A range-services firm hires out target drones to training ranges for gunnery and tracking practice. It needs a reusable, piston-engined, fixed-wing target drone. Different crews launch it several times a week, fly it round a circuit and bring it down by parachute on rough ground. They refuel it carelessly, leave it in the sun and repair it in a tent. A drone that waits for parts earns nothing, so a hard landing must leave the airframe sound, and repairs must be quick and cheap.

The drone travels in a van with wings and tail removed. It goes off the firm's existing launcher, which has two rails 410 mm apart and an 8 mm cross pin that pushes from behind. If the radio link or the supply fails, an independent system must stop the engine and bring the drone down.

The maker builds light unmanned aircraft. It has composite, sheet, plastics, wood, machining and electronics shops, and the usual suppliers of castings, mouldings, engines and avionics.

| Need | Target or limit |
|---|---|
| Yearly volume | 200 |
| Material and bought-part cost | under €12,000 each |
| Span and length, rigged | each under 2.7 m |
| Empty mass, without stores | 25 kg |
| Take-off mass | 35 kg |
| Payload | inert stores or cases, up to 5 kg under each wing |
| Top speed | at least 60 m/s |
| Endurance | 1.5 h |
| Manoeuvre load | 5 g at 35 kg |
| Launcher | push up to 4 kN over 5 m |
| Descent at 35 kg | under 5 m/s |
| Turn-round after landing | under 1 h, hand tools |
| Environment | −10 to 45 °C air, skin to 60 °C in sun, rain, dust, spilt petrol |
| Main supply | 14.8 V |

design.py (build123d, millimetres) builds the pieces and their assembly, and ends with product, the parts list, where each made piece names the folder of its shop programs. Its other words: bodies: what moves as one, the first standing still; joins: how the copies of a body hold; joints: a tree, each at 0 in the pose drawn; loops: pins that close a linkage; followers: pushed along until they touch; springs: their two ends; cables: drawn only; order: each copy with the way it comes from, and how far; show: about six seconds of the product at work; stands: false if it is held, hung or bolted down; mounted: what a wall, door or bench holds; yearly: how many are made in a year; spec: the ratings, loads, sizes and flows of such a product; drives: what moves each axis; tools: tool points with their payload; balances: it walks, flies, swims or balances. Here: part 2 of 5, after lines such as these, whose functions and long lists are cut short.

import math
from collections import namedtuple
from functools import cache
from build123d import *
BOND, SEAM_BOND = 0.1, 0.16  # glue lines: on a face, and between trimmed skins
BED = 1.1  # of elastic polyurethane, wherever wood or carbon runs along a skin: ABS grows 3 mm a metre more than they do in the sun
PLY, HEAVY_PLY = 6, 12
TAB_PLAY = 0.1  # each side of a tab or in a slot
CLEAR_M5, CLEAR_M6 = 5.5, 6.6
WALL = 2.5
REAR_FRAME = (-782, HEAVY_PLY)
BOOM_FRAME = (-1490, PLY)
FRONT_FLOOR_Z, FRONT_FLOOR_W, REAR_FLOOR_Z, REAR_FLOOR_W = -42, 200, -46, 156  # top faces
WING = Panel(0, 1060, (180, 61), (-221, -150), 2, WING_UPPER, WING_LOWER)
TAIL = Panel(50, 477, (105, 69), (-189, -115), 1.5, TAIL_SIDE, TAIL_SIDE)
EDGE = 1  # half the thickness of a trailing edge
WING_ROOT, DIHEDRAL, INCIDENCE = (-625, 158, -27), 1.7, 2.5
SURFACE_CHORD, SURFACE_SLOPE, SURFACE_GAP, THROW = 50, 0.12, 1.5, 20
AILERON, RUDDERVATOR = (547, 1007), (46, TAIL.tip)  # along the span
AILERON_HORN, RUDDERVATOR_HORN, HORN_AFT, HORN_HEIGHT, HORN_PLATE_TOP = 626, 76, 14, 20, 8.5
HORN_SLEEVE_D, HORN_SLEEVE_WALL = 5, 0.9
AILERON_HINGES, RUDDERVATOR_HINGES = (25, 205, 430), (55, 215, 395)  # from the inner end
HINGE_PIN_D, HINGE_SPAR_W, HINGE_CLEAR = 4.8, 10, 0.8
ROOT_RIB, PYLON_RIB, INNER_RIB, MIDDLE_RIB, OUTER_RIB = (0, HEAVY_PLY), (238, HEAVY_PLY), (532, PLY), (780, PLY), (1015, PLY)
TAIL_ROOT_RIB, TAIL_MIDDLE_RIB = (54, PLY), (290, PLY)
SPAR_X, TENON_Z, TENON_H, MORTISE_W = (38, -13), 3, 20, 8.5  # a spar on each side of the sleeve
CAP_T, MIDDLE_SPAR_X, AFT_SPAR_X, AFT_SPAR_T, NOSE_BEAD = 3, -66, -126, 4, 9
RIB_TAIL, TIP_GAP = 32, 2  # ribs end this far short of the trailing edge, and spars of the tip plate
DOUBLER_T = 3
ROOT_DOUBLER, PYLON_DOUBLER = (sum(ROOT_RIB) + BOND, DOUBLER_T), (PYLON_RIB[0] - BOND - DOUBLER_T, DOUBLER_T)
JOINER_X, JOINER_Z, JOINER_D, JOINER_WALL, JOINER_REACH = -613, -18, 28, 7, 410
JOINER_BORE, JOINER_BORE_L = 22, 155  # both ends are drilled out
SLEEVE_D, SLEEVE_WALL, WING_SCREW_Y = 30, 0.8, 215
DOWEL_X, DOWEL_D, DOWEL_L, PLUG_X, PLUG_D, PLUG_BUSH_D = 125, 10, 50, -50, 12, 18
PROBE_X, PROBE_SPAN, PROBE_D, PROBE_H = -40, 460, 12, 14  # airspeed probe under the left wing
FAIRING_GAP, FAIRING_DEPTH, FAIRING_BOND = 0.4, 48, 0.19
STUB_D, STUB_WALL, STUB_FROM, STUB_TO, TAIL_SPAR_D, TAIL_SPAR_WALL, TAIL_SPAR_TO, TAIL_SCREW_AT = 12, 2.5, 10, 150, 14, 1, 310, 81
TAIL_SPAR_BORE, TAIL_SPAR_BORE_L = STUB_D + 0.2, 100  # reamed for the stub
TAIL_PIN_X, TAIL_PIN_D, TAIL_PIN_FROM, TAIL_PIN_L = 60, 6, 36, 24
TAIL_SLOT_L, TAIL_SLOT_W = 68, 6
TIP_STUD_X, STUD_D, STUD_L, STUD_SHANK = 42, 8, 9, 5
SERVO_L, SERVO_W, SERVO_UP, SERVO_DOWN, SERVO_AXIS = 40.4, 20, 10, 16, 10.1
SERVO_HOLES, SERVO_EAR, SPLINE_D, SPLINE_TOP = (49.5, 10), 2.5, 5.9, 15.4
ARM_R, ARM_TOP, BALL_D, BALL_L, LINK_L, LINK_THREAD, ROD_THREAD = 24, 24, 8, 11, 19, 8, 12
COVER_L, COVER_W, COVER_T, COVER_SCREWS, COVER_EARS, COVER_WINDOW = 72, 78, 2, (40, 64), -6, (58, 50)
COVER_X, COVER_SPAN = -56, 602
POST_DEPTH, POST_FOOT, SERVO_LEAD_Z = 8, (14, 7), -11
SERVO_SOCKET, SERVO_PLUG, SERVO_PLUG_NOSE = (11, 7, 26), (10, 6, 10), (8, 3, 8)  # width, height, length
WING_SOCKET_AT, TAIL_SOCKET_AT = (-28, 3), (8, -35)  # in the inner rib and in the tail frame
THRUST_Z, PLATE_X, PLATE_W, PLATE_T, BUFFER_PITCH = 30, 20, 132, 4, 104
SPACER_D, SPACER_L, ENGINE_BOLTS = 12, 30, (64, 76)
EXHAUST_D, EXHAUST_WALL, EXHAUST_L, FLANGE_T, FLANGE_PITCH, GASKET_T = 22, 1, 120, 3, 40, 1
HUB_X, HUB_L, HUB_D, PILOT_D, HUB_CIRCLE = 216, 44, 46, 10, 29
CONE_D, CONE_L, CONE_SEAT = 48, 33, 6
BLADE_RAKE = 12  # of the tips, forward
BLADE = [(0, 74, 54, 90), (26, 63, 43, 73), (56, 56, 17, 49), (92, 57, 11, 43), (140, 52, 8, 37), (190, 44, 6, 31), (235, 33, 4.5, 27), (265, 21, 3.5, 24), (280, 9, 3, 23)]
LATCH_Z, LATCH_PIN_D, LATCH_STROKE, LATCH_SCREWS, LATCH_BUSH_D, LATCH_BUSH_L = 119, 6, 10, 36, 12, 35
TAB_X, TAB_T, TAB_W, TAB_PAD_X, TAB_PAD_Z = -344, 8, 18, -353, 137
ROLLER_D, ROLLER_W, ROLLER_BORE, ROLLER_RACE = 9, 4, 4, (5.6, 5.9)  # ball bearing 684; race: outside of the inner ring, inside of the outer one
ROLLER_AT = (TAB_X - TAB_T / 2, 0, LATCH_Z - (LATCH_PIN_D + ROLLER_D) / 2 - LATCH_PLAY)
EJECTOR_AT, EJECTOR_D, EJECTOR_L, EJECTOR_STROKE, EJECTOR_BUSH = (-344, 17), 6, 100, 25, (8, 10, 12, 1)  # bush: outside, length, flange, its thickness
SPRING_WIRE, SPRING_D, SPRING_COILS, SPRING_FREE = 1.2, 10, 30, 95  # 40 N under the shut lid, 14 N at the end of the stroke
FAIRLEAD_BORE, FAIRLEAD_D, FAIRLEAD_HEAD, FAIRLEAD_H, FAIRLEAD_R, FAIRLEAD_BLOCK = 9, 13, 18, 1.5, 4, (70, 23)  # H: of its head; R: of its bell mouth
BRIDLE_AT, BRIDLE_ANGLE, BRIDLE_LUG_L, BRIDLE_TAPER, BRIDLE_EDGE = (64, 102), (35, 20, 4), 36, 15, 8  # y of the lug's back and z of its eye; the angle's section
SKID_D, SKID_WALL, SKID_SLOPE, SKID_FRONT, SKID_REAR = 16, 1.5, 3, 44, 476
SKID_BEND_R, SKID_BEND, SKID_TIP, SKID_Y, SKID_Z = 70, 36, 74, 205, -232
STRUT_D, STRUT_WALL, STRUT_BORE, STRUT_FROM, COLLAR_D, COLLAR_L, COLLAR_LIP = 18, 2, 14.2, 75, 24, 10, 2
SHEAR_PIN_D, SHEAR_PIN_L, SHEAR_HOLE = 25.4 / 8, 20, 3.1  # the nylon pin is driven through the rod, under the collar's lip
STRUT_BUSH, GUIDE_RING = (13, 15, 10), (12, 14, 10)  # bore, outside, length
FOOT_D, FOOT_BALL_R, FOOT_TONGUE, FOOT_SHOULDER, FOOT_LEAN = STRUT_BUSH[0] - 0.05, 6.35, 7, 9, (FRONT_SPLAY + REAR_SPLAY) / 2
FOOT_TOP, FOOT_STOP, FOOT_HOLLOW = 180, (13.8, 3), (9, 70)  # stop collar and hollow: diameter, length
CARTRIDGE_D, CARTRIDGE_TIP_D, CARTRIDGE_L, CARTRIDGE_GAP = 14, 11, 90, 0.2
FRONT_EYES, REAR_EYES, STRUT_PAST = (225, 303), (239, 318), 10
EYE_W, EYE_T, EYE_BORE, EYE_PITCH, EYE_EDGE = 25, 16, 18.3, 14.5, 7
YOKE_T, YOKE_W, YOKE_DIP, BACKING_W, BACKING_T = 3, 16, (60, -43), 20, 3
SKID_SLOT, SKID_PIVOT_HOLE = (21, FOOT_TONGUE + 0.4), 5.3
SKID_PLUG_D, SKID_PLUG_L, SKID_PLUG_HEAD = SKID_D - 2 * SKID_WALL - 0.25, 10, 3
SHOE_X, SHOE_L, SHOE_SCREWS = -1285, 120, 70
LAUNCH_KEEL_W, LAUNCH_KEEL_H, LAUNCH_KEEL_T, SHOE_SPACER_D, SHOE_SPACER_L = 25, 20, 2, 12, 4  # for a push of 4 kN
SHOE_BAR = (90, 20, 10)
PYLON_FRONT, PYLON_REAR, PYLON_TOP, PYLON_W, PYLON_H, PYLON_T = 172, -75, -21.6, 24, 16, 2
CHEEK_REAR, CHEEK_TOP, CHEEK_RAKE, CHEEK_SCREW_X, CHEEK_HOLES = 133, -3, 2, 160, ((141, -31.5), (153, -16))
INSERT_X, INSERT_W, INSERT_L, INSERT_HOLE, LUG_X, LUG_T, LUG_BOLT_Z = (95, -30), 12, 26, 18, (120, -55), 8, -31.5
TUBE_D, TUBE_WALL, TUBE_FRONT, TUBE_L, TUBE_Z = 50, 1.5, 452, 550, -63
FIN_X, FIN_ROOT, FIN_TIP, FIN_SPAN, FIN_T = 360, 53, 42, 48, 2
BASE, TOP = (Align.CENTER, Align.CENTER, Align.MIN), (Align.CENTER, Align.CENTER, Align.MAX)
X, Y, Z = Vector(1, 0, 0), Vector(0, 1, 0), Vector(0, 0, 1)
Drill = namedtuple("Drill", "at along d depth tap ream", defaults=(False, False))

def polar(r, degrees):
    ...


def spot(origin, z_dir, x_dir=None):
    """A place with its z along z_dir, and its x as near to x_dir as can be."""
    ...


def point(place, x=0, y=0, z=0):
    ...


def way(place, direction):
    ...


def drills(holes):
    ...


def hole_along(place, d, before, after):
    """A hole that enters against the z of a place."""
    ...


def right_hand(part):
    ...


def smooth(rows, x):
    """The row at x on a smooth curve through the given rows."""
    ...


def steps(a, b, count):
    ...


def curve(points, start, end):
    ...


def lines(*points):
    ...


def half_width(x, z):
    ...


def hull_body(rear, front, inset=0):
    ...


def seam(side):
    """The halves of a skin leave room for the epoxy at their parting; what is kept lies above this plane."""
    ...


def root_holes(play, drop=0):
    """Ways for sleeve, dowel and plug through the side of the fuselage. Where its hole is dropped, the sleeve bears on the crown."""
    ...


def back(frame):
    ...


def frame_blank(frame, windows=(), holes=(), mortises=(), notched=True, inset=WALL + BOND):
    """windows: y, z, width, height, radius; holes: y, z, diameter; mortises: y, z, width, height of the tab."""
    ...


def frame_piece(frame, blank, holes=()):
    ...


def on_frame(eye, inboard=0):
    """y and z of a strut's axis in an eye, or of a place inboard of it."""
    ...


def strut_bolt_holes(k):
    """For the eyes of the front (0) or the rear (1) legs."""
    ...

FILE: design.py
TAB_HOLES = [Drill(Vector(ROLLER_AT) + Y * TAB_W / 2, -Y, ROLLER_BORE + 0.1, TAB_W + 1)]


def make_lid_tab():
    """The latch pin passes its hole without touching it, and bears on the roller in its fork."""
    foot = ROLLER_AT[2] - ROLLER_D / 2 - 2
    with BuildPart() as tab:
        with Locations((ROLLER_AT[0], 0, foot)):
            Box(TAB_T, TAB_W, TAB_PAD_Z - foot, align=BASE)
        chamfer(tab.edges().filter_by(Axis.Y).group_by(Axis.Z)[0], 1)
        with Locations((TAB_PAD_X, 0, TAB_PAD_Z)):  # the ejector bears on this pad
            Box(28, 52, 10, align=BASE)
        with Locations((ROLLER_AT[0], 0, LATCH_Z)):
            Cylinder(LATCH_PIN_D / 2 + 0.75, TAB_T, rotation=(0, 90, 0), mode=Mode.SUBTRACT)
            Box(TAB_T, ROLLER_W + 0.6, LATCH_Z - foot, align=TOP, mode=Mode.SUBTRACT)
        add(drills(TAB_HOLES), mode=Mode.SUBTRACT)
        add(hull_body(TAB_X - 60, TAB_X + 30, WALL + BOND), mode=Mode.INTERSECT)
    return tab.part


def flanged_bush(bore, outside, length, flange, t):
    with BuildPart() as bush:
        Cylinder(flange / 2, t, align=BASE)
        Cylinder(outside / 2, length - t, align=TOP)
        Hole(bore / 2)
    return bush.part


def make_ejector_bush():
    outside, *rest = EJECTOR_BUSH
    return flanged_bush(EJECTOR_D + 0.08, outside + 0.04, *rest)


def make_fairlead():
    """A riser's strop leaves the sill over this polished bell mouth, whichever way the canopy pulls."""
    bore, head = FAIRLEAD_BORE / 2, FAIRLEAD_HEAD / 2
    with BuildPart() as fairlead:
        with BuildSketch(Plane.XZ):
            with BuildLine():
                Polyline((bore + FAIRLEAD_R, FAIRLEAD_H), (head - 0.3, FAIRLEAD_H), (head, FAIRLEAD_H - 0.3), (head, 0), (FAIRLEAD_D / 2, 0),
                         (FAIRLEAD_D / 2, 0.3 - 2 * PLY), (FAIRLEAD_D / 2 - 0.3, -2 * PLY), (bore + 1, -2 * PLY), (bore, 2 - 2 * PLY), (bore, FAIRLEAD_H - FAIRLEAD_R))
                RadiusArc((bore, FAIRLEAD_H - FAIRLEAD_R), (bore + FAIRLEAD_R, FAIRLEAD_H), FAIRLEAD_R)
            make_face()
        revolve(axis=Axis.Z)
    return fairlead.part


BRIDLE_EYE = Drill(Vector(BRIDLE_ANGLE[0] - BRIDLE_EDGE, 0, 0), Y, CLEAR_M5, BRIDLE_ANGLE[2] + 1)
BRIDLE_FEET = [Drill(Vector(0, BRIDLE_ANGLE[1] - BRIDLE_EDGE, s * EYE_PITCH / 2), X, CLEAR_M5, BRIDLE_ANGLE[2] + 1) for s in (1, -1)]


def make_bridle_lug():
    """An angle on the front frame: x aft, y inboard. Its flange stands in the plane in which the canopy pulls, from aft to straight up."""
    reach, foot, t = BRIDLE_ANGLE
    with BuildPart() as lug:
        with BuildSketch():
            Rectangle(reach, t, align=Align.MIN)
            Rectangle(t, foot, align=Align.MIN)
        extrude(amount=BRIDLE_LUG_L / 2, both=True)
        for end in (1, -1):
            split(bisect_by=Plane((0, 0, end * BRIDLE_LUG_L / 2), z_dir=(-math.tan(math.radians(BRIDLE_TAPER)), 0, -end)))
        add(drills([BRIDLE_EYE, *BRIDLE_FEET]), mode=Mode.SUBTRACT)
    return lug.part


def make_lid_spring():
    with BuildPart() as spring:
        Cylinder(SPRING_D / 2, SPRING_FITTED, align=BASE)
        Hole(SPRING_D / 2 - SPRING_WIRE)
    return spring.part


def channel(width, height, t, length):
    """A folded channel along x: web under z = 0, cheeks down, inner radius one thickness."""
    with BuildPart() as folded:
        with BuildSketch(Plane.YZ) as section:
            with Locations((0, -height)):
                RectangleRounded(width, 2 * height, 2 * t)
                RectangleRounded(width - 2 * t, 2 * height - 2 * t, t, mode=Mode.SUBTRACT)
                Rectangle(2 * width, 2 * height, align=(Align.CENTER, Align.MAX), mode=Mode.SUBTRACT)
        extrude(amount=length / 2, both=True)
    return folded.part


# ---------------------------------------------------------------- wings and tail: x forward, y along the span, z up

def edges_at(panel, s):
    """x of the leading and the trailing edge at a station."""
    t = (s - panel.root) / (panel.tip - panel.root)
    return [a + (b - a) * t for a, b in (panel.nose, panel.tail)]


def aft_slope(table):
    return table[-1][1] / 100 / (1 - table[-1][0])


def foil_points(panel, s, side, inset=0, swell=1, ends=None):
    """One side of a section from the leading edge to where it runs straight, and the end of that straight."""
    nose, tail = ends or edges_at(panel, s)
    table, chord = panel.upper if side > 0 else panel.lower, nose - tail
    slope = aft_slope(table) * swell
    outer = [Vector(nose - f * chord, s, side * (h * swell * chord / 100 + EDGE * min(1, (f / 0.08) ** 0.5))) for f, h in table]
    normals = [-X, *(Y.cross((b - a).normalized() + (c - b).normalized()).normalized() * -side for a, b, c in zip(outer, outer[1:], outer[2:])),
               Vector(slope, 0, -side).normalized()]
    drop = inset * math.hypot(1, slope) - EDGE
    end = Vector(tail + drop / slope, s, 0) if drop > 0 else Vector(tail, s, -side * drop)
    return [p + n * inset for p, n in zip(outer, normals)], end


def foil_edges(panel, s, side, inset=0, **shape):
    points, end = foil_points(panel, s, side, inset, **shape)
    return [curve(points, Z * side, end - points[-1]), Edge.make_line(points[-1], end)]


def foil_height(panel, s, x, side, inset=0):
    points, end = foil_points(panel, s, side, inset)
    for a, b in zip(points, [*points[1:], end]):
        if b.X <= x <= a.X:
            return a.Z + (b.Z - a.Z) * (x - a.X) / (b.X - a.X)
    return 0


def foil(panel, s, inset=0):
    edges = [*foil_edges(panel, s, 1, inset), *foil_edges(panel, s, -1, inset)]
    ends = edges[1] @ 1, edges[3] @ 1
    return Face(Wire(edges if ends[0] == ends[1] else [*edges, *lines(*ends)]))


@cache
def panel_skin(panel, side, root, tip):
    sections = []
    for s in (root, tip):
        outer, inner = foil_edges(panel, s, side), foil_edges(panel, s, side, panel.wall)
        tail = outer[1] @ 1
        sections.append(Wire([*outer, *lines(tail, Vector(tail.X, s, 0), inner[1] @ 1), *inner, *lines(inner[0] @ 0, outer[0] @ 0)]))
    return Solid.make_loft(sections, ruled=True)


def hinge_frame(panel, s):
    """On the hinge axis at a station: y along it, x forward in the middle plane of the surface."""
    along = Vector(panel.tail[1] - panel.tail[0], panel.tip - panel.root).normalized()
    forward = (along.cross(Z) + Z * (aft_slope(panel.upper) - aft_slope(panel.lower)) / 2).normalized()
    origin = Vector(edges_at(panel, s)[1], s, 0) + forward * SURFACE_CHORD
    return spot(origin + along * ((s - origin.Y) / along.Y), forward.cross(along), forward)


def sweep_of(panel):
    return math.atan2(panel.tail[1] - panel.tail[0], panel.tip - panel.root)


def surface_length(panel, span):
    return (span[1] - span[0]) / math.cos(sweep_of(panel))


def aileron_notch():
    hinge, length = hinge_frame(WING, AILERON[0]), surface_length(WING, AILERON)
    corners = [point(hinge, x, y) for x, y in ((HINGE_CLEAR, -SURFACE_GAP), (HINGE_CLEAR, length + SURFACE_GAP), (-65, length + SURFACE_GAP), (-65, -SURFACE_GAP))]
    with BuildSketch() as notch:
        Polygon(*[(p.X, p.Y) for p in corners], align=None)
        fillet(notch.vertices(), 1.7)
    return notch.sketch


def servo_window():
    with BuildSketch() as window:
        with Locations((WING_COVER.position.X, WING_COVER.position.Y)):
            RectangleRounded(*COVER_WINDOW, 2)
    return window.sketch


def cover_screws(cover):
    return [cover * Pos(dx * COVER_SCREWS[0] / 2, dy * COVER_SCREWS[1] / 2) for dx in (1, -1) for dy in (1, -1)]


def wing_skin_holes():
    """In the lower skin: servo cover, pylon inserts and the wing screw."""
    return [*(hole_along(s * Rot(180, 0, 0), 3.2, 2, 5) for s in cover_screws(WING_COVER)),
            *(Drill(Vector(x, PYLON_SPAN, -30), Z, INSERT_HOLE, 20) for x in INSERT_X), hole_along(WING_PLACE.inverse() * WING_SCREW, 10, 20, 0)]


def probe_holes():
    return [hole_along(PROBE * FLIP, PROBE_D + 0.2, 2, 5)]


@cache
def wing_skin(side):
    with BuildPart() as skin:
        add(panel_skin(WING, side, WING.root, WING.tip - PLY - BOND))
        split(bisect_by=seam(side))
        extrude(aileron_notch(), amount=40, both=True, mode=Mode.SUBTRACT)
        if side < 0:
            extrude(servo_window(), amount=40, both=True, mode=Mode.SUBTRACT)
            add(drills(wing_skin_holes()), mode=Mode.SUBTRACT)
    return skin.part


def make_left_upper_wing_skin():
    return wing_skin(1)


def make_left_lower_wing_skin():
    with BuildPart() as skin:
        add(wing_skin(-1))
        add(drills(probe_holes()), mode=Mode.SUBTRACT)
    return skin.part


def make_right_upper_wing_skin():
    return right_hand(wing_skin(1))


def make_right_lower_wing_skin():
    return right_hand(wing_skin(-1))


def nose_bead(panel, root):
    """Thickened epoxy, laid in the leading edge before a panel is closed."""
    ends = (root + BOND, panel.tip - PLY - BOND)
    a, b = (Vector(edges_at(panel, s)[0] - NOSE_BEAD, s) for s in ends)
    with BuildPart() as bead:
        add(Solid.make_loft([foil(panel, s, panel.wall + BOND).outer_wire() for s in ends], ruled=True))
        split(bisect_by=Plane(a, z_dir=(b - a).cross(Z)))
    return bead.part


def make_left_wing_bead():
    return nose_bead(WING, sum(ROOT_RIB))


def make_right_wing_bead():
    return right_hand(make_left_wing_bead())


def make_tail_bead():
    return nose_bead(TAIL, sum(TAIL_ROOT_RIB))


def clear_of_hull(x, heights):
    """The first station of the tail panel at which a skin is outside the fuselage."""
    s = 30
    while any((p := point(TAIL_PLACE, x, s - 0.7, z)).Y < half_width(p.X, p.Z) for z in heights):
        s += 0.2
    return s


@cache
def tail_skin_plan(side):
    """The outline that is routed: along the fuselage, then out along the hinge line."""
    nose = edges_at(TAIL, TAIL.root)[0]
    hinge = [point(hinge_frame(TAIL, s), HINGE_CLEAR) for s in (TAIL.root - 12, TAIL.tip + 10)]
    xs = steps(nose + 12, hinge[0].X, 7)
    root = [Vector(x, clear_of_hull(x, [0] if x > nose else [foil_height(TAIL, TAIL.root, x, side, i) for i in (0, TAIL.wall)])) for x in xs]
    root[-1] = point(hinge_frame(TAIL, root[-1].Y), HINGE_CLEAR)
    return Face(Wire([Edge.make_spline(root), *lines(root[-1], hinge[1], Vector(nose + 12, hinge[1].Y), root[0])]))


def tail_skin_holes():
    return [hole_along(TAIL_PLACE.inverse() * TAIL_SCREW, 8.5, 12, 0)]


def tail_skin(side):
    with BuildPart() as skin:
        extrude(tail_skin_plan(side), amount=40, both=True)
        add(panel_skin(TAIL, side, TAIL.root - 25, TAIL.tip - PLY - BOND), mode=Mode.INTERSECT)
        split(bisect_by=seam(side))
        if side > 0:
            with BuildSketch():
                with Locations((0, TAIL_SCREW_AT)):
                    SlotOverall(TAIL_SLOT_L, TAIL_SLOT_W)
            extrude(amount=40, mode=Mode.SUBTRACT)
            add(drills(tail_skin_holes()), mode=Mode.SUBTRACT)
    return skin.part


@cache
def make_left_upper_tail_skin():
    return tail_skin(1)


@cache
def make_left_lower_tail_skin():
    return tail_skin(-1)


def make_right_upper_tail_skin():
    return right_hand(make_left_upper_tail_skin())


def make_right_lower_tail_skin():
    return right_hand(make_left_lower_tail_skin())


def rib_place(rib):
    """A rib is drawn flat about its middle plane: its y is the panel's z."""
    return spot((0, rib[0] + rib[1] / 2, 0), -Y, X)


def rib_outline(panel, rib, inset, rear, bead=False):
    """The section at the rib's smaller face, cut off square at rear, and behind the nose bead."""
    s = rib[0] + rib[1]
    with BuildSketch() as outline:
        add(spot((0, s, 0), -Y, X).inverse() * foil(panel, s, inset))
        if rear:
            with Locations((rear, 0)):
                Rectangle(300, 80, align=(Align.MAX, Align.CENTER), mode=Mode.SUBTRACT)
        if bead:
            with Locations((edges_at(panel, s)[0] - NOSE_BEAD - BOND, 0)):
                Rectangle(300, 80, align=(Align.MIN, Align.CENTER), mode=Mode.SUBTRACT)
    return outline.sketch


def in_rib(rib, at):
    """Where a line across the aircraft through a point meets a wing rib."""
    local = WING_PLACE.inverse()
    p, along = point(local, *at), way(local, Y)
    p += along * ((rib[0] + rib[1] / 2 - p.Y) / along.Y)
    return p.X, p.Z


def spar_height(x, s, side, t=PLY):
    """The room under the skin's bed for a spar of thickness t."""
    return min(abs(foil_height(WING, s, x + dx, side, WING.wall + BED)) for dx in (-t / 2, t / 2))


def rib_end(rib):
    """The middle rib ends at the aileron's spar, the others where they grow too thin."""
    if rib == MIDDLE_RIB:
        return point(hinge_frame(WING, sum(rib)), HINGE_CLEAR + HINGE_SPAR_W).X + BOND
    return edges_at(WING, sum(rib))[1] + RIB_TAIL


def wing_rib(rib, holes=(), windows=(), light_spars=()):
    """holes: x, z, diameter; windows: x, length, height. Ribs are slotted from below for the spars, and notched for their upper caps;
    the root rib takes their tenons."""
    s = rib[0] + rib[1]
    with BuildPart() as piece:
        with BuildSketch():
            add(rib_outline(WING, rib, WING.wall + BED, rib_end(rib), rib != ROOT_RIB))
            for x, z, d in holes:
                with Locations((x, z)):
                    Circle(d / 2, mode=Mode.SUBTRACT)
            for x, length, height in windows:
                with Locations((x, (foil_height(WING, s, x, 1) + foil_height(WING, s, x, -1)) / 2)):
                    SlotOverall(length, height, mode=Mode.SUBTRACT)
            middle, width, height = (TENON_Z, MORTISE_W, TENON_H + 2 * TAB_PLAY) if rib == ROOT_RIB else (-20, PLY + 2 * TAB_PLAY, 40)
            with Locations(*[(x, middle) for x in SPAR_X]):
                Rectangle(width, height, mode=Mode.SUBTRACT)
            if rib != ROOT_RIB:
                with Locations(*[(x, spar_height(x, s, 1) - CAP_T - BOND) for x in SPAR_X]):
                    Rectangle(width, 10, align=(Align.CENTER, Align.MIN), mode=Mode.SUBTRACT)
            for x in light_spars:
                with Locations((x, middle)):
                    Rectangle(AFT_SPAR_T + 2 * TAB_PLAY, height, mode=Mode.SUBTRACT)
            if rib == PYLON_RIB:
                with Locations(*[(x, PYLON_TOP + INSERT_L) for x in INSERT_X]):
                    Rectangle(INSERT_W + 2 * TAB_PLAY, 40, align=(Align.CENTER, Align.MAX), mode=Mode.SUBTRACT)
            if rib == INNER_RIB:
                with Locations(WING_SOCKET_AT):
                    Rectangle(SERVO_SOCKET[0] + 2 * TAB_PLAY, SERVO_SOCKET[1] + 2 * TAB_PLAY, mode=Mode.SUBTRACT)
        extrude(amount=rib[1] / 2, both=True)
    return piece.part


def sleeve_hole(rib):
    return *in_rib(rib, (JOINER_X, 0, JOINER_Z)), SLEEVE_D + 0.5


def make_root_rib():
    return wing_rib(ROOT_RIB, [sleeve_hole(ROOT_RIB), (*in_rib(ROOT_RIB, DOWEL.position), DOWEL_D + 0.5), (*in_rib(ROOT_RIB, WING_PLUG.position), PLUG_BUSH_D + 0.5)],
                    [(80, 52, 24), (-96, 40, 12)])


def make_pylon_rib():
    return wing_rib(PYLON_RIB, [sleeve_hole(PYLON_RIB)], [(65, 32, 18), (-50, 16, 12), (-94, 36, 10)], (MIDDLE_SPAR_X, AFT_SPAR_X))


def sleeve_doubler(rib):
    """On a rib's face from spar to spar: it rings the sleeve where the rib is thin."""
    with BuildPart() as doubler:
        with BuildSketch():
            add(rib_outline(WING, rib, WING.wall + BOND, None))
            with Locations((sum(SPAR_X) / 2, 0)):
                Rectangle(SPAR_X[0] - SPAR_X[1] - PLY - 2 * BOND, 80, mode=Mode.INTERSECT)
            with Locations(sleeve_hole(rib)[:2]):
                Circle(SLEEVE_D / 2 + 0.15, mode=Mode.SUBTRACT)
        extrude(amount=DOUBLER_T / 2, both=True)
    return doubler.part


def make_root_doubler():
    return sleeve_doubler(ROOT_DOUBLER)


def make_pylon_doubler():
    return sleeve_doubler(PYLON_DOUBLER)


def make_inner_rib():
    return wing_rib(INNER_RIB, windows=[(72, 44, 14), (12.5, 32, 18)], light_spars=[MIDDLE_SPAR_X])


def make_middle_rib():
    return wing_rib(MIDDLE_RIB, windows=[(12.5, 32, 14), (-40, 32, 10)], light_spars=[MIDDLE_SPAR_X])


def make_outer_rib():
    return wing_rib(OUTER_RIB, windows=[(12.5, 30, 10)])


def make_wing_tip():
    with BuildPart() as plate:
        with BuildSketch():
            add(rib_outline(WING, (WING.tip - PLY, PLY), 0, None))
            with Locations((TIP_STUD_X, 1)):
                Circle(STUD_SHANK / 2 + 0.05, mode=Mode.SUBTRACT)
        extrude(amount=PLY / 2, both=True)
    return plate.part


def make_tip_stud():
    with BuildPart() as stud:
        Cylinder(STUD_D / 2, STUD_L, align=BASE)
        fillet(stud.edges().sort_by(Axis.Z)[-1], 2)
        Cylinder(STUD_SHANK / 2, PLY, align=TOP)
    return stud.part


SLOTTED_RIBS = (PYLON_RIB, INNER_RIB, MIDDLE_RIB, OUTER_RIB)
SPAR_STATIONS = (ROOT_RIB[1] + TAB_PLAY, *(sum(rib) for rib in SLOTTED_RIBS), WING.tip - PLY - TIP_GAP)

def spar_edge(x, side, inset, span=SPAR_STATIONS, t=PLY):
    return [(s, side * (spar_height(x, s, side, t) - inset)) for s in span]


def wing_spar(x):
    """The web between two carbon caps. Flat: x along the span, y up."""
    with BuildPart() as spar:
        with BuildSketch():
            Polygon(*spar_edge(x, -1, CAP_T + BOND), *spar_edge(x, 1, CAP_T + BOND)[::-1], align=None)
            with Locations((ROOT_RIB[1] + TAB_PLAY, TENON_Z)):
                Rectangle(2 * ROOT_RIB[1] - 1, TENON_H)
            for start, t in SLOTTED_RIBS:
                with Locations((start + t / 2, -TAB_PLAY)):
                    Rectangle(t + 2 * TAB_PLAY, 40, align=(Align.CENTER, Align.MIN), mode=Mode.SUBTRACT)
        extrude(amount=PLY / 2, both=True)
    return spar.part


def spar_cap(x, side):
    """A carbon strip that runs unbroken from root to tip, as it lies on its web."""
    with BuildPart() as cap:
        with BuildSketch():
            Polygon(*[*spar_edge(x, side, CAP_T - BOND / 2), *spar_edge(x, side, -BOND / 2)[::-1]][::side], align=None)
        extrude(amount=PLY / 2, both=True)
    return cap.part


def light_spar(x, last):
    """From the root rib to another. With these, no skin is free over more than 56 where it is stressed: it buckles at 10 MPa, and the sun locks in 5."""
    crossed = SLOTTED_RIBS[:SLOTTED_RIBS.index(last)]
    low, high = (spar_edge(x, side, 0, (*SPAR_STATIONS[:len(crossed) + 1], last[0] - BOND), AFT_SPAR_T) for side in (-1, 1))
    with BuildSketch() as web:
        Polygon(*low, *high[::-1], align=None)
        for start, t in crossed:
            with Locations((start + t / 2, -TAB_PLAY)):
                Rectangle(t + 2 * TAB_PLAY, 40, align=(Align.CENTER, Align.MIN), mode=Mode.SUBTRACT)
    return web.sketch


def make_middle_spar():
    """It bridges the aileron's servo and the doubler round it."""
    with BuildPart() as spar:
        with BuildSketch():
            add(light_spar(MIDDLE_SPAR_X, OUTER_RIB))
            for width, height in ((COVER_W + 4, WING.wall + PLY + 1), (COVER_WINDOW[1] + 2, SERVO_W + 1)):
                with Locations((COVER_SPAN, foil_height(WING, COVER_SPAN, MIDDLE_SPAR_X, -1) + height)):
                    Rectangle(width, 40, align=(Align.CENTER, Align.MAX), mode=Mode.SUBTRACT)
        extrude(amount=AFT_SPAR_T / 2, both=True)
    return spar.part


def make_aft_spar():
    with BuildPart() as spar:
        extrude(light_spar(AFT_SPAR_X, INNER_RIB), amount=AFT_SPAR_T / 2, both=True)
    return spar.part


@cache
def wing_bed(side):
    """The elastic adhesive between a skin and its ribs, caps and spars. It shears by less than its thickness between frost and sun."""
    sections = []
    for s in (WING.root, WING.tip):
        outer, inner = (foil_edges(WING, s, side, WING.wall + inset) for inset in (BOND / 2, BED - BOND / 2))
        sections.append(Wire([*outer, *lines(outer[1] @ 1, inner[1] @ 1), *inner, *lines(inner[0] @ 0, outer[0] @ 0)]))
    hinge = [point(hinge_frame(WING, s), x) for s, xs in ((INNER_RIB[0] + 1, (0, HINGE_SPAR_W)), (OUTER_RIB[0] + 1, (HINGE_SPAR_W, 0))) for x in (HINGE_CLEAR + dx for dx in xs)]
    with BuildPart() as bed:
        add(Solid.make_loft(sections, ruled=True))
        with BuildSketch():
            for rib in (ROOT_RIB, *SLOTTED_RIBS):
                with Locations((rib_end(rib) - 1, rib[0])):
                    Rectangle(edges_at(WING, sum(rib))[0] - NOSE_BEAD - rib_end(rib), rib[1], align=Align.MIN)
            for x, t, end in (*((x, PLY, SPAR_STATIONS[-1]) for x in SPAR_X), (MIDDLE_SPAR_X, AFT_SPAR_T, sum(OUTER_RIB)), (AFT_SPAR_X, AFT_SPAR_T, sum(INNER_RIB))):
                with Locations((x, WING.root)):
                    Rectangle(t, end, align=(Align.CENTER, Align.MIN))
            Polygon(*[(p.X, p.Y) for p in hinge], align=None)
            if side < 0:
                with Locations(*[(x, PYLON_SPAN) for x in INSERT_X]):
                    Circle(INSERT_W)
                    Circle(INSERT_HOLE / 2, mode=Mode.SUBTRACT)
                with Locations((MIDDLE_SPAR_X, COVER_SPAN)):
                    Rectangle(2 * AFT_SPAR_T, COVER_W + 4, mode=Mode.SUBTRACT)
        extrude(amount=40, both=True, mode=Mode.INTERSECT)
    return bed.part


def make_tail_bed():
    """The same, between a tail skin and its hinge spar."""
    ends = (HINGE_CLEAR + HINGE_SPAR_W, HINGE_CLEAR)
    with BuildPart() as bed:
        with BuildSketch(Plane.XZ):
            Polygon(*[(x, surface_half(x) - TAIL.wall - inset) for inset, xs in ((BOND / 2, ends), (BED - BOND / 2, ends[::-1])) for x in xs], align=None)
        extrude(amount=surface_length(TAIL, RUDDERVATOR) / 2 - 2 * PLY, both=True)
    return bed.part


def make_front_spar():
    return wing_spar(SPAR_X[0])


def make_rear_spar():
    return wing_spar(SPAR_X[1])


def tail_rib(rib, holes, windows, inset=TAIL.wall + BOND, rear=HINGE_CLEAR + HINGE_SPAR_W + BOND):
    with BuildPart() as piece:
        with BuildSketch():
            add(rib_outline(TAIL, rib, inset, point(hinge_frame(TAIL, rib[0] + rib[1]), rear).X + 0.4, rib == TAIL_MIDDLE_RIB))
            for x, d in holes:
                with Locations((x, 0)):
                    Circle(d / 2, mode=Mode.SUBTRACT)
            for x, length, height in windows:
                with Locations((x, 0)):
                    SlotOverall(length, height, mode=Mode.SUBTRACT)
        extrude(amount=rib[1] / 2, both=True)
    return piece.part


def make_tail_root_rib():
    return tail_rib(TAIL_ROOT_RIB, [(0, TAIL_SPAR_D + 0.2), (TAIL_PIN_X, TAIL_PIN_D + 0.2)], [(-55, 60, 12)])


def make_tail_middle_rib():
    return tail_rib(TAIL_MIDDLE_RIB, [(0, TAIL_SPAR_D + 0.2)], [(-45, 44, 8)])


def make_tail_tip():
    return tail_rib((TAIL.tip - PLY, PLY), [], [], 0, HINGE_CLEAR)


def surface_half(x):
    """Half the thickness at x ahead of the hinge axis."""
    return EDGE + SURFACE_SLOPE * (SURFACE_CHORD + x)


def symmetric(half):
    return [*half, *[(x, -z) for x, z in half[::-1]]]


SURFACE_SECTION = symmetric([(-0.5, 1.2), (-2.5, surface_half(-2.5)), (-SURFACE_CHORD, EDGE)])


def hinge_spar_section(panel):
    return symmetric([(x, surface_half(x) - panel.wall - BED) for x in (HINGE_CLEAR + HINGE_SPAR_W, HINGE_CLEAR)])


def strip(section, start, end, mitre, holes):
    """A bevelled strip along y; both ends are cut at the mitre angle, in radians."""
    with BuildPart() as piece:
        with BuildSketch(Plane.XZ.offset(20 - start)):
            Polygon(*section, align=None)
        extrude(amount=end - start + 40, dir=Y)
        for y, keep in ((start, Keep.TOP), (end, Keep.BOTTOM)):
            split(bisect_by=Plane((0, y, 0), z_dir=(-math.sin(mitre), math.cos(mitre), 0)), keep=keep)
        add(drills(holes), mode=Mode.SUBTRACT)
    return piece.part


def horn_offset(panel, span, horn):
    return (horn - span[0]) / math.cos(sweep_of(panel))


def surface_holes(panel, span, hinges, horn):
    return [*(Drill(Vector(0, y, 0), -X, HINGE_PIN_D + 0.1, 20.5) for y in hinges), Drill(Vector(-HORN_AFT, horn_offset(panel, span, horn), 8), -Z, HORN_SLEEVE_D + 0.1, 16)]


def hinge_spar_holes(hinges):
    return [Drill(Vector(0, y, 0), X, HINGE_PIN_D + 0.1, HINGE_SPAR_W + 2) for y in hinges]


AILERON_STRIP = (SURFACE_SECTION, 0, surface_length(WING, AILERON), 0, surface_holes(WING, AILERON, AILERON_HINGES, AILERON_HORN))
RUDDERVATOR_STRIP = (SURFACE_SECTION, 0, surface_length(TAIL, RUDDERVATOR), sweep_of(TAIL), surface_holes(TAIL, RUDDERVATOR, RUDDERVATOR_HINGES, RUDDERVATOR_HORN))
AILERON_SPAR_STRIP = (hinge_spar_section(WING), (INNER_RIB[0] + PLY + BOND - AILERON[0]) / math.cos(sweep_of(WING)),
                      surface_length(WING, (AILERON[0], OUTER_RIB[0] - BOND)), sweep_of(WING), hinge_spar_holes(AILERON_HINGES))
TAIL_HINGE_SPAR_STRIP = (hinge_spar_section(TAIL), 0, surface_length(TAIL, (RUDDERVATOR[0], TAIL.tip - PLY - BOND)), sweep_of(TAIL), hinge_spar_holes(RUDDERVATOR_HINGES))


def make_aileron():
    return strip(*AILERON_STRIP)


def make_ruddervator():
    return strip(*RUDDERVATOR_STRIP)


def make_aileron_spar():
    return strip(*AILERON_SPAR_STRIP)


def make_tail_hinge_spar():
    return strip(*TAIL_HINGE_SPAR_STRIP)


def fairing_holes():
    local = WING_PLACE.inverse()
    return [h._replace(at=point(local, *h.at), along=way(local, h.along)) for h in root_holes(0.3, 0.15)]


@cache
def fairing_body():
    """The blend from the wing's root section into the flank."""
    nose, tail = edges_at(WING, 0)
    sections = []
    for depth in steps(0, FAIRING_DEPTH, 5):
        ends, s = (nose + 0.6 * depth, tail - 0.25 * depth - depth ** 2 / 90), -FAIRING_GAP - depth
        upper, lower = foil_edges(WING, s, 1, swell=1 + depth / 45, ends=ends), foil_edges(WING, s, -1, swell=1 + depth / 400, ends=ends)
        sections.append(Wire([*upper, *lower, *lines(upper[1] @ 1, lower[1] @ 1)]))
    with BuildPart() as body:
        add(Solid.make_loft(sections))
        add(WING_PLACE.inverse() * hull_body(-980, -360, -FAIRING_BOND), mode=Mode.SUBTRACT)
    return body.part


def make_left_root_fairing():
    with BuildPart() as fairing:
        add(fairing_body())
        add(drills(fairing_holes()), mode=Mode.SUBTRACT)
    return fairing.part


def make_right_root_fairing():
    return right_hand(make_left_root_fairing())


Stock = namedtuple("Stock", "d wall length holes", defaults=((),))


def cut_length(stock):
    """Tube or rod along z from 0."""
    with BuildPart() as piece:
        with BuildSketch():
            Circle(stock.d / 2)
            if stock.wall:
                Circle(stock.d / 2 - stock.wall, mode=Mode.SUBTRACT)
        extrude(amount=stock.length)
        if stock.holes:
            add(drills(stock.holes), mode=Mode.SUBTRACT)
    return piece.part


def cross_hole(stock_d, z, d, depth, tap=False, side=1):
    return Drill(Vector(side * stock_d / 2, 0, z), X * -side, d, depth, tap)


WING_SLEEVE_FROM = WING_ROOT[1] + 0.6
JOINER_BORES = [Drill(Z * (1 + s) * JOINER_REACH, Z * -s, JOINER_BORE, JOINER_BORE_L) for s in (1, -1)]
JOINER = Stock(JOINER_D, JOINER_WALL, 2 * JOINER_REACH, [*JOINER_BORES, *(cross_hole(JOINER_D, JOINER_REACH + s * WING_SCREW_Y, 5, JOINER_D, True) for s in (1, -1))])
CENTRE_SLEEVE = Stock(SLEEVE_D, SLEEVE_WALL, 2 * (WING_ROOT[1] - 2))
WING_SLEEVE = Stock(SLEEVE_D, SLEEVE_WALL, 256, [cross_hole(SLEEVE_D, WING_SCREW_Y - WING_SLEEVE_FROM, CLEAR_M5, SLEEVE_D)])
TAIL_STUB = Stock(STUB_D, STUB_WALL, STUB_TO - STUB_FROM, [cross_hole(STUB_D, TAIL_SCREW_AT - STUB_FROM, 4, STUB_D, True)])
TAIL_SPAR = Stock(TAIL_SPAR_D, TAIL_SPAR_WALL, TAIL_SPAR_TO - TAIL_ROOT_RIB[0],
                  [Drill(Vector(0, 0, 0), Z, TAIL_SPAR_BORE, TAIL_SPAR_BORE_L, ream=True), cross_hole(TAIL_SPAR_D, TAIL_SCREW_AT - TAIL_ROOT_RIB[0], 4.5, 4)])
HORN_SLEEVE = Stock(HORN_SLEEVE_D, HORN_SLEEVE_WALL, HORN_PLATE_TOP + HORN_HEIGHT - BALL_L / 2)


def make_horn_sleeve():
    """The horn screw clamps the link's ball on this, and not on plastic or wood."""
    return cut_length(HORN_SLEEVE)


def make_wing_joiner():
    """Thick through the fuselage and past both screws, where wings and payload bend it most in a landing."""
    with BuildPart() as joiner:
        add(cut_length(JOINER))
        with Locations(*[spot(h.at + h.along * h.depth, h.along) for h in JOINER_BORES]):  # the drill's point
            Cone(JOINER_BORE / 2, 0, 0.3 * JOINER_BORE, align=BASE, mode=Mode.SUBTRACT)
    return joiner.part


def make_centre_sleeve():
    return cut_length(CENTRE_SLEEVE)


def make_wing_sleeve():
    return cut_length(WING_SLEEVE)


def make_tail_stub():
    return cut_length(TAIL_STUB)


def make_tail_spar():
    return cut_length(TAIL_SPAR)


# ---------------------------------------------------------------- servo mounts and linkages

def make_servo_cover():
    """The servo lies on its side between two posts."""
    with BuildPart() as cover:
        with BuildSketch():
            RectangleRounded(COVER_L, COVER_W, 6)
            with GridLocations(*COVER_SCREWS, 2, 2):
                Circle(1.7, mode=Mode.SUBTRACT)
            with Locations((0, COVER_EARS + ARM_TOP - 1.5)):
                SlotOverall(54, 6, mode=Mode.SUBTRACT)
        extrude(amount=-COVER_T)
        for depth, height in ((POST_DEPTH, SERVO_W - 1), POST_FOOT):
            with Locations((0, COVER_EARS - depth / 2, 0)):
                with GridLocations(SERVO_L + 8.1, 0, 2, 1):
                    Box(7.5, depth, height, align=BASE)
        with BuildSketch(Plane.XZ):
            with Locations((0, SERVO_W / 2 + BOND)):
                with GridLocations(*SERVO_HOLES, 2, 2):
                    Circle(1.15)
        extrude(amount=POST_DEPTH - COVER_EARS, mode=Mode.SUBTRACT)
    return cover.part


def make_servo_doubler():
    with BuildPart() as doubler:
        with BuildSketch():
            RectangleRounded(COVER_L, COVER_W + 2, 6)
            RectangleRounded(COVER_WINDOW[0] + 1, COVER_WINDOW[1] + 1, 2, mode=Mode.SUBTRACT)
            with GridLocations(*COVER_SCREWS, 2, 2):
                Circle(1.1, mode=Mode.SUBTRACT)
        extrude(amount=PLY)
    return doubler.part


def horn_part(base_d, top_d, top):
    """Stands along z on the sloping face of a control surface, which lies about z = 0."""
    seat = Plane((0, 0, surface_half(-HORN_AFT)), z_dir=(-SURFACE_SLOPE, 0, 1))
    with BuildPart() as part:
        with Locations((0, 0, top)):
            Cone(base_d / 2, top_d / 2, top - seat.origin.Z + 1.2, align=TOP)
        Cylinder(HORN_SLEEVE_D / 2 + 0.1, 50, mode=Mode.SUBTRACT)
        split(bisect_by=seat)
    return part.part


def make_horn_post():
    return horn_part(15, 8, HORN_HEIGHT - BALL_L / 2)


def make_horn_plate():
    return horn_part(17, 11, HORN_PLATE_TOP)


def rod_length(balls):
    return round((balls[0].position - balls[1].position).length - 2 * (LINK_L - LINK_THREAD))


def pushrod(balls):
    """Threaded M3 at both ends."""
    with BuildPart() as rod:
        Cylinder(1.5, rod_length(balls))
    return rod.part


def make_aileron_pushrod():
    return pushrod(AILERON_BALLS)


def make_tail_pushrod():
    return pushrod(TAIL_BALLS)


def make_throttle_rod():
    return pushrod(THROTTLE_BALLS)


# ---------------------------------------------------------------- engine mount, exhausts and propeller

def make_engine_plate():
    with BuildPart() as plate:
        with BuildSketch():
            RectangleRounded(PLATE_W, PLATE_W, 14)
            with GridLocations(BUFFER_PITCH, BUFFER_PITCH, 2, 2):
                Circle(3.3, mode=Mode.SUBTRACT)
            with GridLocations(*ENGINE_BOLTS, 2, 2):
                Circle(CLEAR_M5 / 2, mode=Mode.SUBTRACT)
            Circle(22, mode=Mode.SUBTRACT)
        extrude(amount=PLATE_T)
    return plate.part


EXHAUST = Stock(EXHAUST_D, EXHAUST_WALL, EXHAUST_L)


def make_engine_spacer():
    with BuildPart() as spacer:
        Cylinder(SPACER_D / 2, SPACER_L, align=BASE)
        chamfer(spacer.edges().filter_by(GeomType.CIRCLE), 0.5)
        Hole(CLEAR_M5 / 2)
    return spacer.part


def make_exhaust_stub():
    return cut_length(EXHAUST)


def port_plate(t):
    with BuildPart() as flange:
        with BuildSketch():
            SlotOverall(FLANGE_PITCH + 16, 30)
            Circle(EXHAUST_D / 2 - EXHAUST_WALL, mode=Mode.SUBTRACT)
            with GridLocations(FLANGE_PITCH, 0, 2, 1):
                Circle(CLEAR_M5 / 2, mode=Mode.SUBTRACT)
        extrude(amount=t)
    return flange.part


def make_exhaust_flange():
    return port_plate(FLANGE_T)


def make_exhaust_gasket():  # as squeezed
    return port_plate(GASKET_T)


def blade_section(y):
    """The section at y, in two halves. It twists through the hub, where its chord lies along the shaft (z)."""
    rows = [(-r, c, t, 180 - a) for r, c, t, a in BLADE[:0:-1]] + BLADE
    chord, thickness, angle = smooth(rows, y)
    blade, turn = math.tanh(y / 70), polar(1, angle)
    along, up = Vector(-turn.X, 0, turn.Y), Vector(turn.Y, 0, turn.X)
    middle = Vector(0, y, BLADE_RAKE * math.sqrt(abs(y) / BLADE[-1][0]) * blade ** 2)

    def at(a):
        p = polar(1, a)
        return middle + along * chord / 2 * p.X + up * thickness * (p.Y / 2 * (1 + 0.25 * abs(blade) * p.X) + 0.3 * blade * (p.Y ** 2 - 0.5))

    return Wire([curve([at(side * a) for a in steps(0, 180, 13)], up * side, up * -side) for side in (1, -1)])


def make_propeller():
    with BuildPart() as propeller:
        add(Solid.make_loft([blade_section(BLADE[-1][0] * math.sin(u) / math.sin(1.3)) for u in steps(-1.3, 1.3, 33)]))
        Box(200, 600, HUB_L, mode=Mode.INTERSECT)
        Hole((PILOT_D + 0.1) / 2)
        with PolarLocations(HUB_CIRCLE / 2, 6):
            Hole(CLEAR_M5 / 2)
    return propeller.part


CONE_SHOULDER, CONE_TIP_D, CONE_ARC, CONE_BORE = 9, 24, 30, 9


def make_nose_cone():
    with BuildPart() as cone:
        with BuildSketch(Plane.XZ):
            with BuildLine():
                Polyline((CONE_TIP_D / 2, CONE_L), (0, CONE_L), (0, 0), (CONE_D / 2, 0), (CONE_D / 2, CONE_SHOULDER))
                RadiusArc((CONE_D / 2, CONE_SHOULDER), (CONE_TIP_D / 2, CONE_L), -CONE_ARC)
            make_face()
        revolve(axis=Axis.Z)
        Hole((PILOT_D + 0.1) / 2)
        with PolarLocations(HUB_CIRCLE / 2, 6):
            Hole(CLEAR_M5 / 2)
            with Locations((0, 0, CONE_SEAT)):
                Cylinder(CONE_BORE / 2, CONE_L, align=BASE, mode=Mode.SUBTRACT)
    return cone.part


# ---------------------------------------------------------------- skids, pylons and tubes

def strut_stock(eyes):
    length = eyes[1] + STRUT_PAST - STRUT_FROM
    bore = [Drill(Z * z, along, STRUT_BORE, length / 2 + 1, ream=True) for z, along in ((0, Z), (length, -Z))]
    return Stock(STRUT_D, STRUT_WALL, length, [cross_hole(STRUT_D, eyes[1] - STRUT_FROM, CLEAR_M5, STRUT_D), *bore])


FRONT_STRUT_TUBE, REAR_STRUT_TUBE = strut_stock(FRONT_EYES), strut_stock(REAR_EYES)


def strut(tube):
    """Reamed from both ends for the guide ring, and ground at its mouth for the bush. Its only cross hole is at the top, where it isn't bent."""
    with BuildPart() as piece:
        add(cut_length(tube))
        Cylinder(STRUT_BUSH[1] / 2, STRUT_BUSH[2], align=BASE, mode=Mode.SUBTRACT)
    return piece.part


def make_front_strut():
    return strut(FRONT_STRUT_TUBE)


def make_rear_strut():
    return strut(REAR_STRUT_TUBE)


COLLAR_BORE, COLLAR_SEAT = 13.5, STRUT_D + 2 * BOND


def make_strut_collar():
    """The strut's mouth stands on z = 0. The lip under it keeps the bush in, wipes the rod and shears the pin."""
    with BuildPart() as collar:
        with Locations((0, 0, -COLLAR_LIP)):
            Cylinder(COLLAR_D / 2, COLLAR_L, align=BASE)
        chamfer(collar.edges().filter_by(GeomType.CIRCLE), 0.5)
        Cylinder(COLLAR_SEAT / 2, COLLAR_L, align=BASE, mode=Mode.SUBTRACT)
        Hole(COLLAR_BORE / 2)
    return collar.part


STRUT_PLUG_D, STRUT_PLUG_FROM = STRUT_BORE - 0.2, FOOT_TOP + CARTRIDGE_L + CARTRIDGE_GAP
STRUT_PLUG_HOLES = [cross_hole(STRUT_PLUG_D, 0, 5, STRUT_PLUG_D, True)]


def strut_plug(eyes):
    """The barrel nut of the strut's bolt, which backs the cartridge."""
    with BuildPart() as plug:
        with Locations((0, 0, STRUT_PAST)):
            Cylinder(STRUT_PLUG_D / 2, eyes[1] + STRUT_PAST - STRUT_PLUG_FROM, align=TOP)
        chamfer(plug.edges().filter_by(GeomType.CIRCLE), 0.5)
        add(drills(STRUT_PLUG_HOLES), mode=Mode.SUBTRACT)
    return plug.part


LOWER_EYE_SCREWS, UPPER_EYE_SCREWS = (EYE_PITCH, 2 * EYE_PITCH), (EYE_PITCH,)  # inboard of the strut's axis


def eye_holes(screws):
    """The upper eye's second bolt is the strut's own."""
    return [Drill(Z * EYE_T / 2, -Z, EYE_BORE, EYE_T + 1, ream=True), *(Drill(Vector(EYE_W / 2, -u, 0), -X, 5, EYE_W, True) for u in screws),
            *([cross_hole(EYE_W, 0, CLEAR_M5, EYE_W)] if screws == UPPER_EYE_SCREWS else [])]


def strut_eye(screws):
    """x toward the frame, y outboard, z along the strut."""
    with BuildPart() as eye:
        with Locations((0, EYE_W / 2, 0)):
            Box(EYE_W, EYE_W / 2 + screws[-1] + EYE_EDGE, EYE_T, align=(Align.CENTER, Align.MAX, Align.CENTER))
        add(drills(eye_holes(screws)), mode=Mode.SUBTRACT)
    return eye.part


def make_backing_plate():
    """Spreads the pull of two bolts over 570 mm2 of a frame."""
    with BuildPart() as plate:
        with BuildSketch():
            SlotCenterToCenter(EYE_PITCH, BACKING_W)
            with GridLocations(EYE_PITCH, 0, 2, 1):
                Circle(CLEAR_M5 / 2, mode=Mode.SUBTRACT)
        extrude(amount=BACKING_T)
    return plate.part


def yoke(k, dip=()):
    """A ring under the four eyes of a pair of legs: its top is a prop, its bottom a tie, and the frame takes only the upward push."""
    half = [*dip, on_frame(LOWER_EYES[k], LOWER_EYE_SCREWS[-1]), on_frame(LOWER_EYES[k]), on_frame(UPPER_EYES[k]), on_frame(UPPER_EYES[k], UPPER_EYE_SCREWS[-1])]
    with BuildSketch() as middle:
        Polygon(*half, *[Vector(-p.X, p.Y) for p in half[::-1]], align=None)
    with BuildSketch() as window:
        offset(middle.sketch, -YOKE_W / 2)
    with BuildPart() as ring:
        with BuildSketch():
            offset(middle.sketch, YOKE_W / 2)
            add(window.sketch, mode=Mode.SUBTRACT)
            with Locations(*[hole[:2] for hole in strut_bolt_holes(k)]):
                Circle(CLEAR_M5 / 2, mode=Mode.SUBTRACT)
        extrude(amount=YOKE_T)
    return ring.part


def make_front_yoke():
    """It dips under the tank's stopper."""
    return yoke(0, [Vector(YOKE_DIP)])


def make_rear_yoke():
    return yoke(1)


UPRIGHT = Rot(-FOOT_LEAN, 0, 0)  # the aircraft's axes, in a leg's frame
FOOT_STOP_AT, FOOT_RING_AT, FOOT_RING_SEAT = STRUT_FROM + STRUT_BUSH[2], FOOT_TOP - GUIDE_RING[2] - 0.2, GUIDE_RING[0] - 0.1
SHEAR_PIN_AT, FOOT_TAPER = STRUT_FROM - COLLAR_LIP - SHEAR_PIN_D / 2, 3
FOOT_HOLES = [hole_along(UPRIGHT * spot((0, 0, 0), Y), SKID_PIVOT_HOLE, FOOT_TONGUE / 2, FOOT_TONGUE), cross_hole(FOOT_D, SHEAR_PIN_AT, SHEAR_HOLE, FOOT_D)]


def make_strut_foot():
    """The leg's sliding rod, from the skid's axis up. Its ball end bears in the skid's bore, and its stop collar on the bush keeps it in the strut."""
    rod, (stop_d, stop_l) = FOOT_D / 2, FOOT_STOP
    with BuildPart() as foot:
        with BuildSketch(Plane.XZ):
            with BuildLine():
                CenterArc((0, 0), FOOT_BALL_R, -90, 90)
                Polyline((FOOT_BALL_R, 0), (rod, FOOT_TAPER), (rod, FOOT_STOP_AT), (stop_d / 2, FOOT_STOP_AT), (stop_d / 2, FOOT_STOP_AT + stop_l), (rod, FOOT_STOP_AT + stop_l),
                         (rod, FOOT_RING_AT), (FOOT_RING_SEAT / 2, FOOT_RING_AT), (FOOT_RING_SEAT / 2, FOOT_TOP - 0.3), (FOOT_RING_SEAT / 2 - 0.3, FOOT_TOP), (0, FOOT_TOP), (0, -FOOT_BALL_R))
            make_face()
        revolve(axis=Axis.Z)
        with Locations((0, 0, FOOT_TOP)):
            Cylinder(FOOT_HOLLOW[0] / 2, FOOT_HOLLOW[1], align=TOP, mode=Mode.SUBTRACT)
        with Locations(*[UPRIGHT * Pos(0, s * (FOOT_TONGUE / 2 + FOOT_D), FOOT_SHOULDER) for s in (1, -1)]):  # flats of the tongue
            Box(2 * FOOT_D, 2 * FOOT_D, 2 * FOOT_D, align=TOP, mode=Mode.SUBTRACT)
        add(drills(FOOT_HOLES), mode=Mode.SUBTRACT)
    return foot.part


def skid_holes():
    """The pivots of both legs, on the neutral axis."""
    return [hole_along(SKID_PLACE.inverse() * pin, SKID_PIVOT_HOLE, 10, 10) for pin in SKID_PINS]


def skid_slots():
    """In its top, for the tongues of both legs."""
    with BuildSketch() as slots:
        with Locations(*[(h.at.X, 0) for h in skid_holes()]):
            SlotOverall(*SKID_SLOT)
    return slots.sketch


def make_skid():
    with BuildPart() as skid:
        with BuildLine(Plane.XZ):
            Line((-SKID_REAR, 0), (SKID_FRONT, 0))
            bend = CenterArc((SKID_FRONT, SKID_BEND_R), SKID_BEND_R, -90, SKID_BEND)
            Line(bend @ 1, bend @ 1 + bend % 1 * SKID_TIP)
        with BuildSketch(Plane.YZ.offset(-SKID_REAR)):
            Circle(SKID_D / 2)
            Circle(SKID_D / 2 - SKID_WALL, mode=Mode.SUBTRACT)
        sweep()
        extrude(skid_slots(), amount=SKID_D, dir=Z, mode=Mode.SUBTRACT)
        add(drills(skid_holes()), mode=Mode.SUBTRACT)
    return skid.part


def make_skid_plug():
    with BuildPart() as plug:
        Cylinder(SKID_D / 2, SKID_PLUG_HEAD, align=BASE)
        fillet(plug.edges().sort_by(Axis.Z)[-1], 2)
        Cylinder(SKID_PLUG_D / 2, SKID_PLUG_L, align=TOP)
    return plug.part


SHOE_W, SHOE_H = 30, 30
SHOE_NOTCH = (-35, -19, 9)  # x, z and width of the slot for the launcher's pin


def make_launch_shoe():
    x, z, w = SHOE_NOTCH
    with BuildPart() as shoe:
        add(channel(SHOE_W, SHOE_H, PYLON_T, SHOE_L))
        with BuildSketch(Plane.XZ):
            Polygon((SHOE_L / 2, -SHOE_H), (SHOE_L / 2, -16), (0, -SHOE_H), align=None)
            with Locations((x - 20, z)):
                SlotCenterToCenter(40, w)
        extrude(amount=PYLON_W, both=True, mode=Mode.SUBTRACT)
        with GridLocations(SHOE_SCREWS, 0, 2, 1):
            Cylinder(CLEAR_M6 / 2, 4 * PYLON_T, mode=Mode.SUBTRACT)
    return shoe.part


PUSH_PLATE, PUSH_PLATE_W = (back(REAR_FRAME) - BOND, 6), 80  # placed like a frame
LAUNCH_KEEL_ENDS, LAUNCH_KEEL_BEVEL = (back(BOOM_FRAME) - SHOE_X, back(PUSH_PLATE) - SHOE_X - BOND), 1
LAUNCH_KEEL_HOLES = [Drill(Vector(s * SHOE_SCREWS / 2, 0, 0), Z, CLEAR_M6, LAUNCH_KEEL_T + 1) for s in (1, -1)]


def make_launch_keel():
    """A channel on the belly that takes the launcher's push from the shoe to the rear frame, and its moment to two more frames."""
    rear, front = LAUNCH_KEEL_ENDS
    with BuildPart() as keel:
        with BuildSketch(Plane.YZ.offset(rear)):
            Rectangle(LAUNCH_KEEL_W, LAUNCH_KEEL_H, align=(Align.CENTER, Align.MIN))
            with Locations((0, LAUNCH_KEEL_T)):
                Rectangle(LAUNCH_KEEL_W - 2 * LAUNCH_KEEL_T, LAUNCH_KEEL_H, align=(Align.CENTER, Align.MIN), mode=Mode.SUBTRACT)
        extrude(amount=front - rear + 1)
        split(bisect_by=Plane((front, 0, 0), z_dir=(-1, 0, -math.tan(math.radians(LAUNCH_KEEL_BEVEL)))))
        add(drills(LAUNCH_KEEL_HOLES), mode=Mode.SUBTRACT)
    return keel.part


def make_push_plate():
    """Spreads the push of the launch keel's end over the rear frame, between belly and floor."""
    with BuildSketch() as blank:
        add(frame_blank(PUSH_PLATE, notched=False))
        with Locations((0, REAR_FLOOR_Z - PLY - 0.5)):
            Rectangle(PUSH_PLATE_W, 40, align=(Align.CENTER, Align.MAX), mode=Mode.INTERSECT)
    return frame_piece(PUSH_PLATE, blank.sketch)


SHOE_BAR_HOLES = [Drill(Vector(s * SHOE_SCREWS / 2, 0, 0), Z, 6, SHOE_BAR[2], True) for s in (1, -1)]


def make_shoe_bar():
    """Bonded into the launch keel, so that the shoe is tightened and changed from outside."""
    with BuildPart() as bar:
        Box(*SHOE_BAR, align=BASE)
        add(drills(SHOE_BAR_HOLES), mode=Mode.SUBTRACT)
    return bar.part


VENT_D, VENT_WALL, VENT_DROP, VENT_R, VENT_BEND, VENT_TAIL = 8, 1, 22, 16, 80, 8


def make_fuel_vent():
    """Out through the skin along z, then aft."""
    with BuildPart() as vent:
        with BuildLine(Plane.XZ):
            Line((0, -VENT_DROP + 2), (0, 2))
            bend = CenterArc((-VENT_R, 2), VENT_R, 0, VENT_BEND)
            Line(bend @ 1, bend @ 1 + bend % 1 * VENT_TAIL)
        with BuildSketch(Plane.XY.offset(2 - VENT_DROP)):
            Circle(VENT_D / 2)
            Circle(VENT_D / 2 - VENT_WALL, mode=Mode.SUBTRACT)
        sweep()
    return vent.part


PYLON_MIDDLE = (PYLON_FRONT + PYLON_REAR) / 2
PYLON_HOLES = [Drill(Vector(x - PYLON_MIDDLE, PYLON_W / 2, LUG_BOLT_Z - PYLON_TOP), -Y, d, PYLON_W)
               for x, d in (*((x, 4.3) for x in (*LUG_X, CHEEK_SCREW_X)), *((x, 6) for x in (CHEEK_HOLES[0][0], 70, 40, 10)))]

def make_pylon():
    with BuildPart() as pylon:
        add(channel(PYLON_W, PYLON_H, PYLON_T, PYLON_FRONT - PYLON_REAR))
        with Locations(*[(x - PYLON_MIDDLE, 0) for x in INSERT_X]):
            Cylinder(CLEAR_M5 / 2, 4 * PYLON_T, mode=Mode.SUBTRACT)
        add(drills(PYLON_HOLES), mode=Mode.SUBTRACT)
    return pylon.part


def make_pylon_cheek():
    """Closes each side of the pylon's front up to the leading edge. Flat: x forward, y up."""
    inner = PYLON_SPAN - PYLON_W / 2 - PYLON_T
    nose = edges_at(WING, inner)[0]
    under_wing = [(x, foil_height(WING, inner, x, -1) - 1) for x in steps(nose - 4, CHEEK_REAR, 3)]
    with BuildPart() as cheek:
        with BuildSketch() as outline:
            Polygon((CHEEK_REAR, PYLON_TOP - PYLON_H), (PYLON_FRONT, PYLON_TOP - PYLON_H), (PYLON_FRONT - CHEEK_RAKE, CHEEK_TOP), (nose + 1, CHEEK_TOP), *under_wing, align=None)
            fillet(outline.vertices(), 2)
            with Locations((CHEEK_SCREW_X, LUG_BOLT_Z)):
                Circle(2.15, mode=Mode.SUBTRACT)
            with Locations(*CHEEK_HOLES):
                Circle(3, mode=Mode.SUBTRACT)
        extrude(amount=PYLON_T / 2, both=True)
    return cheek.part


INSERT_HOLES = [Drill(Vector(0, 0, 0), Z, 5, INSERT_L, True)]


def make_pylon_insert():
    with BuildPart() as insert:
        Box(INSERT_W, INSERT_W, INSERT_L, align=BASE)
        add(drills(INSERT_HOLES), mode=Mode.SUBTRACT)
    return insert.part


PLUG_RING, TAIL_RING, PLUG_SPIGOT, PLUG_SCREW = 16, 5, 16, 9
FINNED_TUBE = Stock(TUBE_D, TUBE_WALL, TUBE_L, [cross_hole(TUBE_D, z, 3.4, 5, side=s) for s in (1, -1) for z in (PLUG_SCREW, TUBE_L - PLUG_SCREW)])
LUG_HOLES = [Drill(Vector(PYLON_W / 2, LUG_BOLT_Z - TUBE_Z, 0), -X, 4.3, PYLON_W)]
PLUG_HOLES = [cross_hole(TUBE_D - 2 * TUBE_WALL - 0.5, -PLUG_SCREW, 3, 8, True, s) for s in (1, -1)]
PLUG_SEAT, PLUG_BORE, DOME_R, DOME_H = TUBE_D - 2 * TUBE_WALL - 0.6, 38, 21, 13


def make_finned_tube():
    return cut_length(FINNED_TUBE)


def make_tube_fin():
    with BuildPart() as fin:
        with BuildSketch() as outline:
            Polygon((0, 0), (-4, FIN_SPAN), (-4 - FIN_TIP, FIN_SPAN), (-FIN_ROOT, 0), align=None)
            fillet(outline.vertices().group_by(Axis.Y)[-1], 1.5)
        extrude(amount=FIN_T / 2, both=True)
    return fin.part


def make_tube_lug():
    """A saddle over the tube, with a tongue between the pylon's cheeks."""
    with BuildPart() as lug:
        with BuildSketch():
            Circle(TUBE_D / 2 + 2)
            with Locations((0, 4)):
                Rectangle(2 * TUBE_D, TUBE_D, align=(Align.CENTER, Align.MAX), mode=Mode.SUBTRACT)
            with Locations((0, LUG_BOLT_Z - TUBE_Z + 6)):
                RectangleRounded(PYLON_W - 2 * PYLON_T - 0.3, 24, 2, align=(Align.CENTER, Align.MAX))
            Circle(TUBE_D / 2 + 0.05, mode=Mode.SUBTRACT)
        extrude(amount=LUG_T / 2, both=True)
        add(drills(LUG_HOLES), mode=Mode.SUBTRACT)
    return lug.part
